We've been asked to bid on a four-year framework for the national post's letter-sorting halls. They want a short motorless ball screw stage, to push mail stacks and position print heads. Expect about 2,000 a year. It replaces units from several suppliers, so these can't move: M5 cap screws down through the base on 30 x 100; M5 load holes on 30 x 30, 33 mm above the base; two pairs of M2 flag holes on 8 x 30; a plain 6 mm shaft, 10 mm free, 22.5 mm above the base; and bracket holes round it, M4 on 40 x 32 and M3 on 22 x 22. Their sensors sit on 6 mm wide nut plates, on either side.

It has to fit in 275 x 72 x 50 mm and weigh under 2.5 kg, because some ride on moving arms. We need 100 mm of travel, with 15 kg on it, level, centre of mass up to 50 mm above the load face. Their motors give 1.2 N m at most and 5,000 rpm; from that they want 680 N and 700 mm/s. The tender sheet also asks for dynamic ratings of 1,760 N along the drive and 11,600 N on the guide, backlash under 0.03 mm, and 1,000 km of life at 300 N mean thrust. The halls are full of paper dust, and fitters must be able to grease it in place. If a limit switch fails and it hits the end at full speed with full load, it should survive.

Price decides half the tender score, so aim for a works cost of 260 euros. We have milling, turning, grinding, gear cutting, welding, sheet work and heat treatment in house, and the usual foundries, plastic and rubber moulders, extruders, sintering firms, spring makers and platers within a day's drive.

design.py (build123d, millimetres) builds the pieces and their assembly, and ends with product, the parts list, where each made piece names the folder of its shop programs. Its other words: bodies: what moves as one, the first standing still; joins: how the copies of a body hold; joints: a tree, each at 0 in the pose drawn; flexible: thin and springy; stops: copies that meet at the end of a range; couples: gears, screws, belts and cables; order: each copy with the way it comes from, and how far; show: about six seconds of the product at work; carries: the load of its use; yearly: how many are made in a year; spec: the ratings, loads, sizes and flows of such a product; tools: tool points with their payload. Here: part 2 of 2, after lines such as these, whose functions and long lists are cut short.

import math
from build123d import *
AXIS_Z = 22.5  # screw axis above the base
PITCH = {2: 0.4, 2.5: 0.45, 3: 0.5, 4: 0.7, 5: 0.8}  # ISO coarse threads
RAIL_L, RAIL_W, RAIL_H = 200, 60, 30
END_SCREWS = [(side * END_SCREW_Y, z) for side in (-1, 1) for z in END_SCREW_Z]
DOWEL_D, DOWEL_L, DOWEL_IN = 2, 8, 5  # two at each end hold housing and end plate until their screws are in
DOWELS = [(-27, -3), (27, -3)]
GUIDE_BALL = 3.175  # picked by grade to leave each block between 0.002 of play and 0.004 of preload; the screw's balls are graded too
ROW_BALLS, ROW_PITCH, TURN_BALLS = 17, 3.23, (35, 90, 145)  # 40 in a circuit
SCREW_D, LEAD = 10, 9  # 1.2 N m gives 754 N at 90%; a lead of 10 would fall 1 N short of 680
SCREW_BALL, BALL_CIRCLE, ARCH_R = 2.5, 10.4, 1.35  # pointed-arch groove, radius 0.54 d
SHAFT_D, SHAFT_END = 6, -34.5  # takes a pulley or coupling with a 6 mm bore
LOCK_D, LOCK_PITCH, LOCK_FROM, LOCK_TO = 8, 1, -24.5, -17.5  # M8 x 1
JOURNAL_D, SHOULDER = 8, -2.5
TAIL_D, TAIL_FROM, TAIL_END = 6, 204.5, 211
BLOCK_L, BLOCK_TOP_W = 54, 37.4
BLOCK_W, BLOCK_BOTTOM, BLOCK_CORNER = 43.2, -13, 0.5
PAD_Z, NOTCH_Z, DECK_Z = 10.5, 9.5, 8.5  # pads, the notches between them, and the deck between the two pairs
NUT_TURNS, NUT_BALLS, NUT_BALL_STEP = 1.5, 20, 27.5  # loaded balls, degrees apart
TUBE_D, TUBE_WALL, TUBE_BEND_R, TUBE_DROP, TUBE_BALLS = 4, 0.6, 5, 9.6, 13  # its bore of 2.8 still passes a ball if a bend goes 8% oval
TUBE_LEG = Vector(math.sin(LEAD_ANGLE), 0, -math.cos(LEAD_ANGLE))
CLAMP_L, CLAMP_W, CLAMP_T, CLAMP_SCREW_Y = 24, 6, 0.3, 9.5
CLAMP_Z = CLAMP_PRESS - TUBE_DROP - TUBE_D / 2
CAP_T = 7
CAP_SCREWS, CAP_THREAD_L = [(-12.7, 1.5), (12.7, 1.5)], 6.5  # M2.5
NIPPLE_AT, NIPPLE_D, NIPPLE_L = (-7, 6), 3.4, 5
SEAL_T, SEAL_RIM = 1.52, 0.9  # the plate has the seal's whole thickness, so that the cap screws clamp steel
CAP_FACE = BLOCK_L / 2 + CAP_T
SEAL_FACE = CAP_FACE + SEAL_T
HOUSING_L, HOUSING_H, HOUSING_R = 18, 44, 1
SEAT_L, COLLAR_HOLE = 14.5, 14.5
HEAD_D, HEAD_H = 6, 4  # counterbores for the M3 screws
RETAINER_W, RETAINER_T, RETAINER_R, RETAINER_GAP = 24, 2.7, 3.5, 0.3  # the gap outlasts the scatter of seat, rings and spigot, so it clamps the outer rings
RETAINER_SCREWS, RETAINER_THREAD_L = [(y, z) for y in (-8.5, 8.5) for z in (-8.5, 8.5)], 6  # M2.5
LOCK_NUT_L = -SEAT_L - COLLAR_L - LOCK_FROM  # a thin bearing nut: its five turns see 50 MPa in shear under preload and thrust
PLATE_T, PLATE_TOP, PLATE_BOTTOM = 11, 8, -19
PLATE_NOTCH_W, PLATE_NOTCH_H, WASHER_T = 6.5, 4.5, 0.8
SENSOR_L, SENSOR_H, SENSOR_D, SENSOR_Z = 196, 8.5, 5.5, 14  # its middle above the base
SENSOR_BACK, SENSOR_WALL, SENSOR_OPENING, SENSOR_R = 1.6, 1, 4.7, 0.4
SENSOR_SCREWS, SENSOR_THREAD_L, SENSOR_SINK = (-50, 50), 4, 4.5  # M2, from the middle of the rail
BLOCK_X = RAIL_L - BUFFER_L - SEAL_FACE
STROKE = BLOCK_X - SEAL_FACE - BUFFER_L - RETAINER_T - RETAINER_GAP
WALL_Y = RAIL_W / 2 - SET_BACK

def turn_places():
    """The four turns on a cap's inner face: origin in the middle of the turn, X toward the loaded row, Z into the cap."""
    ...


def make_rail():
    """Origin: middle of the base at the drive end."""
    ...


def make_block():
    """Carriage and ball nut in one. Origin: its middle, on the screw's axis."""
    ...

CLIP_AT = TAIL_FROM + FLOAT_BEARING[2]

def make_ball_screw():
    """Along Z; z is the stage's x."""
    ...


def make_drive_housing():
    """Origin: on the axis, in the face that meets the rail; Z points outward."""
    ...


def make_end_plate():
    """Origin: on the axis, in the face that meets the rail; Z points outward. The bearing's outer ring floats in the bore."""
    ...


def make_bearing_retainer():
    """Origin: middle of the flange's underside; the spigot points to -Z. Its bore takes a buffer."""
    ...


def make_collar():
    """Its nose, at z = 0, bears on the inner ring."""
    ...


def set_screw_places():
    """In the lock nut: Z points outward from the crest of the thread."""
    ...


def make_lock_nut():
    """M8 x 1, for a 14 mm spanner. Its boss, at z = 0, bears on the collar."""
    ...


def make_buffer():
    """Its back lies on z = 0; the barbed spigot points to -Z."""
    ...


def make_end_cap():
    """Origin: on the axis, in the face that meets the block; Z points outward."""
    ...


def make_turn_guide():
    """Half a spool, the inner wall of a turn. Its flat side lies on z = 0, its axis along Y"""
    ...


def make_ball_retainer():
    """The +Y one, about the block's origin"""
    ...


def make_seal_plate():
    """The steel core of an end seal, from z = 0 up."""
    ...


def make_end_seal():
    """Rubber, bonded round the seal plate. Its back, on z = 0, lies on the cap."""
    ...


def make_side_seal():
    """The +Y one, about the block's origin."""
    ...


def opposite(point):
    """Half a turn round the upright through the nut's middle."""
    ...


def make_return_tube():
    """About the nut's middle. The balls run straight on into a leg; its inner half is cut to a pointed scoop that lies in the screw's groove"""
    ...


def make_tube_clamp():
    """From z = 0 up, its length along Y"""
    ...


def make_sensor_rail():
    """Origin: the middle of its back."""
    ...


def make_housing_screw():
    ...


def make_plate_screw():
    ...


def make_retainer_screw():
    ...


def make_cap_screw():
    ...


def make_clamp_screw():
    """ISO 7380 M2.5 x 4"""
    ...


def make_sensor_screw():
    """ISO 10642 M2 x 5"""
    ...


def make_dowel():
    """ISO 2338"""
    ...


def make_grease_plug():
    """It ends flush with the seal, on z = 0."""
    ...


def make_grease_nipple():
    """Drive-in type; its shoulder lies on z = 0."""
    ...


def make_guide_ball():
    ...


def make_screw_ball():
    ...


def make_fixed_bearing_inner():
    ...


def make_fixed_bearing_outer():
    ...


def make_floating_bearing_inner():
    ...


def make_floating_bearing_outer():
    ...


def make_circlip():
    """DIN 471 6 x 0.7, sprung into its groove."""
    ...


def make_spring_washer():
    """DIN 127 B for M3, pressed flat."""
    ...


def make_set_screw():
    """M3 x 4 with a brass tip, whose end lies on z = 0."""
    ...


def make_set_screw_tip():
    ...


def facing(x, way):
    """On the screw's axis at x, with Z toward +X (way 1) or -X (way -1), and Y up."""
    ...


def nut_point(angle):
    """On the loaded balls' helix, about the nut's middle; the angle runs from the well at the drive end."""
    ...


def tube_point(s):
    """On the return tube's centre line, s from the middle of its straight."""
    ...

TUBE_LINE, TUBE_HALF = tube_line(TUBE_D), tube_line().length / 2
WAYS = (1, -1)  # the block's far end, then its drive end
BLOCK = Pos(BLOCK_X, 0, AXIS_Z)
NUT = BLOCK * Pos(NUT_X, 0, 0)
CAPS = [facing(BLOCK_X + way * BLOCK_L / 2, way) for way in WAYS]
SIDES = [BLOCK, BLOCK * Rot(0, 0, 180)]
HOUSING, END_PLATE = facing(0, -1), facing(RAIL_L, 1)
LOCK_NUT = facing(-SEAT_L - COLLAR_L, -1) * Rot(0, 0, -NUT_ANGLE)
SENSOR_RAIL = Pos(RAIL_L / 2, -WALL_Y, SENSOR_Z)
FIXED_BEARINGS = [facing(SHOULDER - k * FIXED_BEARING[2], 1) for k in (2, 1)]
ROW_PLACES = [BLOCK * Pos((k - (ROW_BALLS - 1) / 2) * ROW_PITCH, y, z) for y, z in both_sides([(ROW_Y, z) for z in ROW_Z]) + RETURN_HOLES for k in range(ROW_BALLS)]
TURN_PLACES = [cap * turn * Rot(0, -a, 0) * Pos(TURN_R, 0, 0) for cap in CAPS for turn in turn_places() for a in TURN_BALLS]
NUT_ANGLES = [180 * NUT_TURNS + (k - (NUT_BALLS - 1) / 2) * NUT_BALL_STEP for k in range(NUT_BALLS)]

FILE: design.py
NUT_PLACES = [NUT * Pos(nut_point(a)) for a in NUT_ANGLES]
TUBE_PITCH = 2 * (TUBE_HALF + math.hypot(math.pi * BALL_CIRCLE, LEAD) * NUT_ANGLES[0] / 360) / (TUBE_BALLS + 1)
TUBE_SPOTS = [(k - (TUBE_BALLS - 1) / 2) * TUBE_PITCH for k in range(TUBE_BALLS)]

if __name__ == "__main__":
    end_cap, turn_guide, ball_retainer, side_seal = make_end_cap(), make_turn_guide(), make_ball_retainer(), make_side_seal()
    end_seal, seal_plate, buffer = make_end_seal(), make_seal_plate(), make_buffer()
    guide_ball, screw_ball, dowel, washer = make_guide_ball(), make_screw_ball(), make_dowel(), make_spring_washer()
    inner, outer, set_screw, set_screw_tip = make_fixed_bearing_inner(), make_fixed_bearing_outer(), make_set_screw(), make_set_screw_tip()
    housing_screw, plate_screw, retainer_screw = make_housing_screw(), make_plate_screw(), make_retainer_screw()
    cap_bolt, clamp_screw, sensor_screw = make_cap_screw(), make_clamp_screw(), make_sensor_screw()
    assembly = Compound(children=[
        Location() * make_rail(),  # Rail-1
        HOUSING * make_drive_housing(),  # Drive housing-1
        END_PLATE * make_end_plate(),  # End plate-1
        *[end * Pos(y, z, -DOWEL_IN) * dowel for end in (HOUSING, END_PLATE) for y, z in DOWELS],  # Dowel
        *[HOUSING * Pos(y, z, HOUSING_L - HEAD_H) * housing_screw for y, z in END_SCREWS],  # Housing screw
        *[END_PLATE * Pos(y, z, PLATE_T - PLATE_NOTCH_H) * washer for y, z in END_SCREWS],  # Spring washer
        *[END_PLATE * Pos(y, z, PLATE_T - PLATE_NOTCH_H + WASHER_T) * plate_screw for y, z in END_SCREWS],  # Plate screw
        *[place * outer for place in FIXED_BEARINGS],  # Fixed bearing outer
        facing(RETAINER_GAP, 1) * make_bearing_retainer(),  # Bearing retainer-1
        *[facing(RETAINER_GAP + RETAINER_T, 1) * Pos(at) * retainer_screw for at in RETAINER_SCREWS],  # Retainer screw
        facing(RETAINER_GAP + RETAINER_T, 1) * buffer,  # Buffer-1
        facing(RAIL_L, -1) * buffer,  # Buffer-2
        facing(TAIL_FROM, 1) * make_floating_bearing_outer(),  # Floating bearing outer-1
        SENSOR_RAIL * make_sensor_rail(),  # Sensor rail-1
        *[SENSOR_RAIL * Location((x, -SENSOR_BACK, 0), (90, 0, 0)) * sensor_screw for x in SENSOR_SCREWS],  # Sensor rail screw
        facing(0, 1) * make_ball_screw(),  # Ball screw-1
        *[place * inner for place in FIXED_BEARINGS],  # Fixed bearing inner
        facing(-SEAT_L, -1) * make_collar(),  # Collar-1
        LOCK_NUT * make_lock_nut(),  # Lock nut-1
        *[LOCK_NUT * place * set_screw for place in set_screw_places()],  # Set screw
        *[LOCK_NUT * place * set_screw_tip for place in set_screw_places()],  # Set screw tip
        facing(TAIL_FROM, 1) * make_floating_bearing_inner(),  # Floating bearing inner-1
        facing(CLIP_AT, 1) * make_circlip(),  # Circlip-1
        BLOCK * make_block(),  # Block-1
        *[cap * end_cap for cap in CAPS],  # End cap
        *[cap * turn * turn_guide for cap in CAPS for turn in turn_places()],  # Turn guide
        *[place * guide_ball for place in ROW_PLACES + TURN_PLACES],  # Guide ball
        *[side * ball_retainer for side in SIDES],  # Ball retainer
        *[side * side_seal for side in SIDES],  # Side seal
        *[cap * Pos(0, 0, CAP_T) * end_seal for cap in CAPS],  # End seal
        *[cap * Pos(0, 0, CAP_T) * seal_plate for cap in CAPS],  # Seal plate
        *[cap * Pos(y, z, CAP_T + SEAL_T) * cap_bolt for cap in CAPS for y, z in CAP_SCREWS],  # Cap screw
        CAPS[0] * Pos(*NIPPLE_AT, CAP_T + SEAL_T) * make_grease_nipple(),  # Grease nipple-1
        CAPS[1] * Pos(*NIPPLE_AT, CAP_T + SEAL_T) * make_grease_plug(),  # Grease plug-1
        *[place * screw_ball for place in NUT_PLACES + [NUT * Pos(tube_point(s)) for s in TUBE_SPOTS]],  # Screw ball
        NUT * make_return_tube(),  # Return tube-1
        NUT * Pos(0, 0, CLAMP_Z - CLAMP_T) * make_tube_clamp(),  # Tube clamp-1
        *[NUT * Location((0, side * CLAMP_SCREW_Y, CLAMP_Z - CLAMP_T), (180, 0, 0)) * clamp_screw for side in (-1, 1)],  # Clamp screw
    ])


def copies(name, last, first=1):
    return [f"{name}-{k}" for k in range(first, last + 1)]


def put(what, way, travel):
    return {"put": what, "from": way, "travel": travel}


def cap_steps(k):
    """A cap is filled from its inner face: the balls of its four turns, then the turn guides."""
    inward, each = [-WAYS[k], 0, 0], len(TURN_PLACES) // 2
    balls = copies("Guide ball", len(ROW_PLACES) + (k + 1) * each, len(ROW_PLACES) + k * each + 1)
    return {"group": f"cap {k + 1}", "steps": [{"put": [f"End cap-{k + 1}"]}, put(balls[1::3], inward, 10), put(balls[0::3], inward, 10), put(balls[2::3], inward, 10),
                                               put(copies("Turn guide", 4 * k + 4, 4 * k + 1), inward, 10)]}


def tube_step(k):
    """A ball rolls in through the nearer leg."""
    start, moves = TUBE_SPOTS[k], 16
    points = [tube_point(start + (math.copysign(TUBE_HALF + TUBE_D, start) - start) * i / moves) for i in range(moves + 1)]
    return {"put": [f"Screw ball-{NUT_BALLS + k + 1}"], "path": [list(b - a) for a, b in zip(points, points[1:])]}


def nut_step(k):
    """A ball is fed up into the nearer well, and rolls up the groove between screw and nut."""
    start, far = NUT_ANGLES[k], 2 * k >= NUT_BALLS
    end, leg = (360 * NUT_TURNS, TUBE_LEG) if far else (0, opposite(TUBE_LEG))
    moves = math.ceil(abs(end - start) / 10)
    points = [nut_point(start + (end - start) * i / moves) for i in range(moves + 1)]
    return {"put": [f"Screw ball-{k + 1}"], "path": [*[list(b - a) for a, b in zip(points, points[1:])], list(leg * TUBE_D), [0, 0, BLOCK_BOTTOM]]}


def row_balls(k):
    """The k-th ball of each of the four tracks and four return holes."""
    return [f"Guide ball-{row * ROW_BALLS + k + 1}" for row in range(8)]


FAR, NEAR, BELOW = [1, 0, 0], [-1, 0, 0], [0, 0, -1]
ANGULAR = {"bought": "angular contact ball bearing 719/8, 8 x 19 x 6, 1.79 kN axial", "material": "bearing steel", "finish": "bright steel"}
BRASS_TIPPED = "set screw with brass tip M3 x 4, socket 1.5"
TURNS = 360 * STROKE / LEAD

product = {
    "name": "Ball screw stage, size 33, 200 rail, 9 lead",
    "yearly": 2000,
    "pieces": {
        # Rail and block are ground after blackening, so tracks, pads and datum faces are bright; one finish each
        "Rail": {"folder": "rail", "material": "steel C45", "finish": "blackened steel"},
        "Block": {"folder": "block", "material": "case-hardening steel 16MnCr5", "finish": "blackened steel"},
        "Ball screw": {"folder": "ball_screw", "material": "steel C45", "finish": "bright steel",
                       "threads": [{"male": True, "d": LOCK_D, "pitch": LOCK_PITCH, "from": [0, 0, LOCK_FROM], "to": [0, 0, LOCK_TO]}]},
        "Drive housing": {"folder": "drive_housing", "material": "steel C45", "finish": "blackened steel"},
        "End plate": {"folder": "end_plate", "material": "steel C45", "finish": "blackened steel"},
        "Bearing retainer": {"folder": "bearing_retainer", "material": "steel C45", "finish": "blackened steel"},
        "Collar": {"folder": "collar", "material": "steel C45", "finish": "blackened steel"},
        "Lock nut": {"folder": "lock_nut", "material": "steel C45", "finish": "blackened steel",
                     "threads": [{"male": False, "d": LOCK_D, "pitch": LOCK_PITCH, "from": [0, 0, 0], "to": [0, 0, LOCK_NUT_L]}]},
        "End cap": {"folder": "end_cap", "material": "acetal (POM)", "finish": "black plastic"},
        "Turn guide": {"folder": "turn_guide", "material": "acetal (POM)", "finish": "black plastic"},
        "Ball retainer": {"folder": "ball_retainer", "material": "stainless steel 304", "finish": "stainless steel"},
        "Seal plate": {"folder": "seal_plate", "material": "steel DC01", "finish": "blackened steel"},
        "End seal": {"folder": "end_seal", "material": "rubber NBR", "finish": "#4c5426 rubber"},
        "Side seal": {"folder": "side_seal", "material": "rubber NBR", "finish": "#4c5426 rubber"},
        "Return tube": {"folder": "return_tube", "material": "case-hardening steel 16MnCr5", "finish": "bright steel"},
        "Tube clamp": {"folder": "tube_clamp", "material": "stainless spring steel 301", "finish": "stainless steel", "flexible": True},
        "Buffer": {"folder": "buffer", "material": "rubber NBR", "finish": "black rubber"},
        "Sensor rail": {"folder": "sensor_rail", "material": "aluminium 6063-T6", "finish": "anodised aluminium"},
        "Guide ball": {"bought": f"BALL {GUIDE_BALL}"},
        "Screw ball": {"bought": f"BALL {SCREW_BALL}"},
        "Fixed bearing inner": {**ANGULAR, "grams": 2.2},
        "Fixed bearing outer": {**ANGULAR, "grams": 5},
        "Floating bearing inner": {"bought": "BEARING 686"},
        "Floating bearing outer": {"bought": "BEARING 686"},
        "Circlip": {"bought": "shaft circlip DIN 471 6 x 0.7, groove 5.7 x 0.8", "material": "spring steel", "finish": "blackened spring steel", "grams": 0.143, "flexible": True},
        "Set screw": {"bought": BRASS_TIPPED, "material": "steel, 45H", "finish": "black steel", "grams": 0.12,
                      "threads": [{"male": True, "d": 3, "pitch": PITCH[3], "from": [0, 0, 0.7], "to": [0, 0, 4]}]},
        "Set screw tip": {"bought": BRASS_TIPPED, "material": "brass", "finish": "brass", "grams": 0.02},
        "Grease nipple": {"bought": "drive-in grease nipple with ball check, barbed shank 6 long for a 2.9 hole", "material": "brass", "finish": "brass", "grams": 0.7},
        "Grease plug": {"bought": "barbed blind plug, 6 long for a 2.9 hole", "material": "acetal (POM)", "finish": "black plastic", "grams": 0.06},
        "Dowel": {"bought": "ISO2338 2x8"},
        # Screws that have no spring washer are set with thread-locking compound
        "Housing screw": {"bought": "ISO4762 M3x20", "finish": "black steel"},
        "Plate screw": {"bought": "ISO4762 M3x12", "finish": "black steel"},
        "Spring washer": {"bought": "spring lock washer M3, DIN 127 B, 3.1 x 6.2 x 0.8", "material": "spring steel", "finish": "black steel", "grams": 0.114},
        "Retainer screw": {"bought": "ISO4762 M2.5x8"},
        "Cap screw": {"bought": "ISO4762 M2.5x14"},
        "Clamp screw": {"bought": "ISO7380 M2.5x4"},
        "Sensor rail screw": {"bought": "ISO10642 M2x5"},
    },
    "bodies": {
        "frame": ["Rail-1"],
        "screw": ["Ball screw-1", *copies("Fixed bearing inner", 2), "Collar-1", "Lock nut-1", *copies("Set screw", 2), *copies("Set screw tip", 2), "Floating bearing inner-1", "Circlip-1"],
        "block": ["Block-1", *copies("End cap", 2), *copies("Turn guide", 8), *copies("Guide ball", len(ROW_PLACES + TURN_PLACES)), *copies("Ball retainer", 2), *copies("Side seal", 2),
                  *copies("End seal", 2), *copies("Seal plate", 2), *copies("Cap screw", 4), "Grease nipple-1", "Grease plug-1", *copies("Screw ball", NUT_BALLS + TUBE_BALLS),
                  "Return tube-1", "Tube clamp-1", *copies("Clamp screw", 2)],
    },
    "joins": [
        *[[dowel, "Rail-1", "press"] for dowel in copies("Dowel", 4)],
        ["Buffer-1", "Bearing retainer-1", "press"], ["Buffer-2", "End plate-1", "press"],
        ["End seal-1", "Seal plate-1", "overmould"], ["End seal-2", "Seal plate-2", "overmould"],
        ["Grease nipple-1", "End cap-1", "press"], ["Grease plug-1", "End cap-2", "press"],
    ],
    "joints": [
        {"name": "screw", "type": "hinge", "on": "frame", "moves": "screw", "at": [SHOULDER, 0, AXIS_Z], "axis": FAR, "range": [0, TURNS]},
        {"name": "travel", "type": "slide", "on": "frame", "moves": "block", "at": [BLOCK_X, 0, AXIS_Z], "axis": FAR, "range": [-STROKE, 0]},
    ],
    "couples": [{"follows": "travel", "drive": "screw", "ratio": -LEAD / 360, "between": ["Screw ball-10", "Ball screw-1"]}],
    "stops": [{"joint": "travel", "at": 0, "between": ["Seal plate-1", "Buffer-2"]}, {"joint": "travel", "at": -STROKE, "between": ["Seal plate-2", "Buffer-1"]}],
    # The stage is sold bare: motor, sensors and their cables belong to the host machine, so it lists no drives.
    "tools": [{"on": "Block-1", "at": [BLOCK_X, 0, AXIS_Z + PAD_Z], "payload_kg": 15}],
    "carries": [{"on": ["Block-1"], "newtons": 150}],
    "order": [
        {"put": ["Rail-1"]},
        put(copies("Dowel", 2), NEAR, 10),
        put(copies("Dowel", 4, 3), FAR, 10),
        {"group": "carriage", "steps": [
            {"put": ["Block-1"]},
            cap_steps(1),
            put(["@cap 2"], NEAR, 10),
            *[put(row_balls(k), FAR, BLOCK_L + 5) for k in range(ROW_BALLS)],  # grease holds them until the retainers are on
            cap_steps(0),
            put(["@cap 1"], FAR, 10),
            put(["Ball retainer-1"], [0, 1, 0], 20),
            put(["Ball retainer-2"], [0, -1, 0], 20),
            put(copies("Side seal", 2), FAR, 2 * CAP_FACE + 5),
            *[step for k, way in ((1, FAR), (2, NEAR)) for step in (
                {"group": f"seal {k}", "steps": [{"put": [f"Seal plate-{k}"]}, put([f"End seal-{k}"], [-way[0], 0, 0], 5)]},
                put([f"@seal {k}"], way, 10),
                put(copies("Cap screw", 2 * k, 2 * k - 1), way, 20))],
            put(["Grease nipple-1"], FAR, 10),
            put(["Grease plug-1"], NEAR, 10),
            # The screw goes into the empty nut, which is then filled from below; only the tube comes off to try another grade of ball
            put(["Ball screw-1"], NEAR, TAIL_END - BLOCK_X + SEAL_FACE + 5),
            *[nut_step(k) for k in sorted(range(NUT_BALLS), key=lambda k: abs(2 * k + 1 - NUT_BALLS))],
            {"group": "return", "steps": [{"put": ["Return tube-1"]}, *[tube_step(k) for k in sorted(range(TUBE_BALLS), key=lambda k: abs(TUBE_SPOTS[k]))]]},
            put(["@return"], BELOW, 20),
            put(["Tube clamp-1"], BELOW, 10),
            put(copies("Clamp screw", 2), BELOW, 10),
        ]},
        put(["@carriage"], FAR, RAIL_L - SHAFT_END + 5),
        {"group": "drive end", "steps": [
            {"put": ["Drive housing-1"]},
            put(["Fixed bearing outer-1", "Fixed bearing inner-1"], FAR, 20),
            put(["Fixed bearing outer-2", "Fixed bearing inner-2"], FAR, 20),
            put(["Bearing retainer-1"], FAR, 10),
            put(copies("Retainer screw", 4), FAR, 15),
            put(["Buffer-1"], FAR, 10),
        ]},
        put(["@drive end"], NEAR, 50),
        put(copies("Housing screw", 4), NEAR, 30),  # tightened with the block run to this end, so that the nut centres the housing
        put(["Collar-1"], NEAR, 25),
        put(["Lock nut-1"], NEAR, 20),
        *[put([f"Set screw-{k + 1}", f"Set screw tip-{k + 1}"], list(Plane(LOCK_NUT * place).z_dir), 10) for k, place in enumerate(set_screw_places())],
        {"group": "far end", "steps": [{"put": ["End plate-1"]}, put(["Buffer-2"], NEAR, 10)]},
        put(["@far end"], FAR, 25),
        put(["Floating bearing outer-1", "Floating bearing inner-1"], FAR, 15),
        put(["Circlip-1"], FAR, 10),
        put(copies("Spring washer", 4), FAR, 10),
        put(copies("Plate screw", 4), FAR, 20),  # likewise, with the block at the far end
        put(["Sensor rail-1"], [0, -1, 0], 10),
        put(copies("Sensor rail screw", 2), [0, -1, 0], 15),
    ],
    "show": [{"move": {"screw": TURNS}, "seconds": 2.5}, {"move": {"screw": TURNS / 2}, "seconds": 1.5}, {"move": {"screw": 0}, "seconds": 1.5}],
    "spec": {"grams": 2260, "size": [RAIL_L + PLATE_T - SHAFT_END, RAIL_W / 2 + WALL_Y + SENSOR_D, AXIS_Z + HOUSING_H / 2],
             "work": [{"drive": "screw", "by": "motor", "out": "travel", "travel": STROKE, "newtons": 680, "rated": 1200}],  # rated: the most that the host's motor may put in
             # Input torque, and the dynamic ratings of screw and guide
             "loads": [{"joint": "screw", "newton_metres": 1.2}, {"on": "Block-1", "newtons": 1760, "way": NEAR}, {"on": "Block-1", "newtons": 11600, "way": BELOW}],
             "mates": [["Block-1", "holes 30"]]},
}
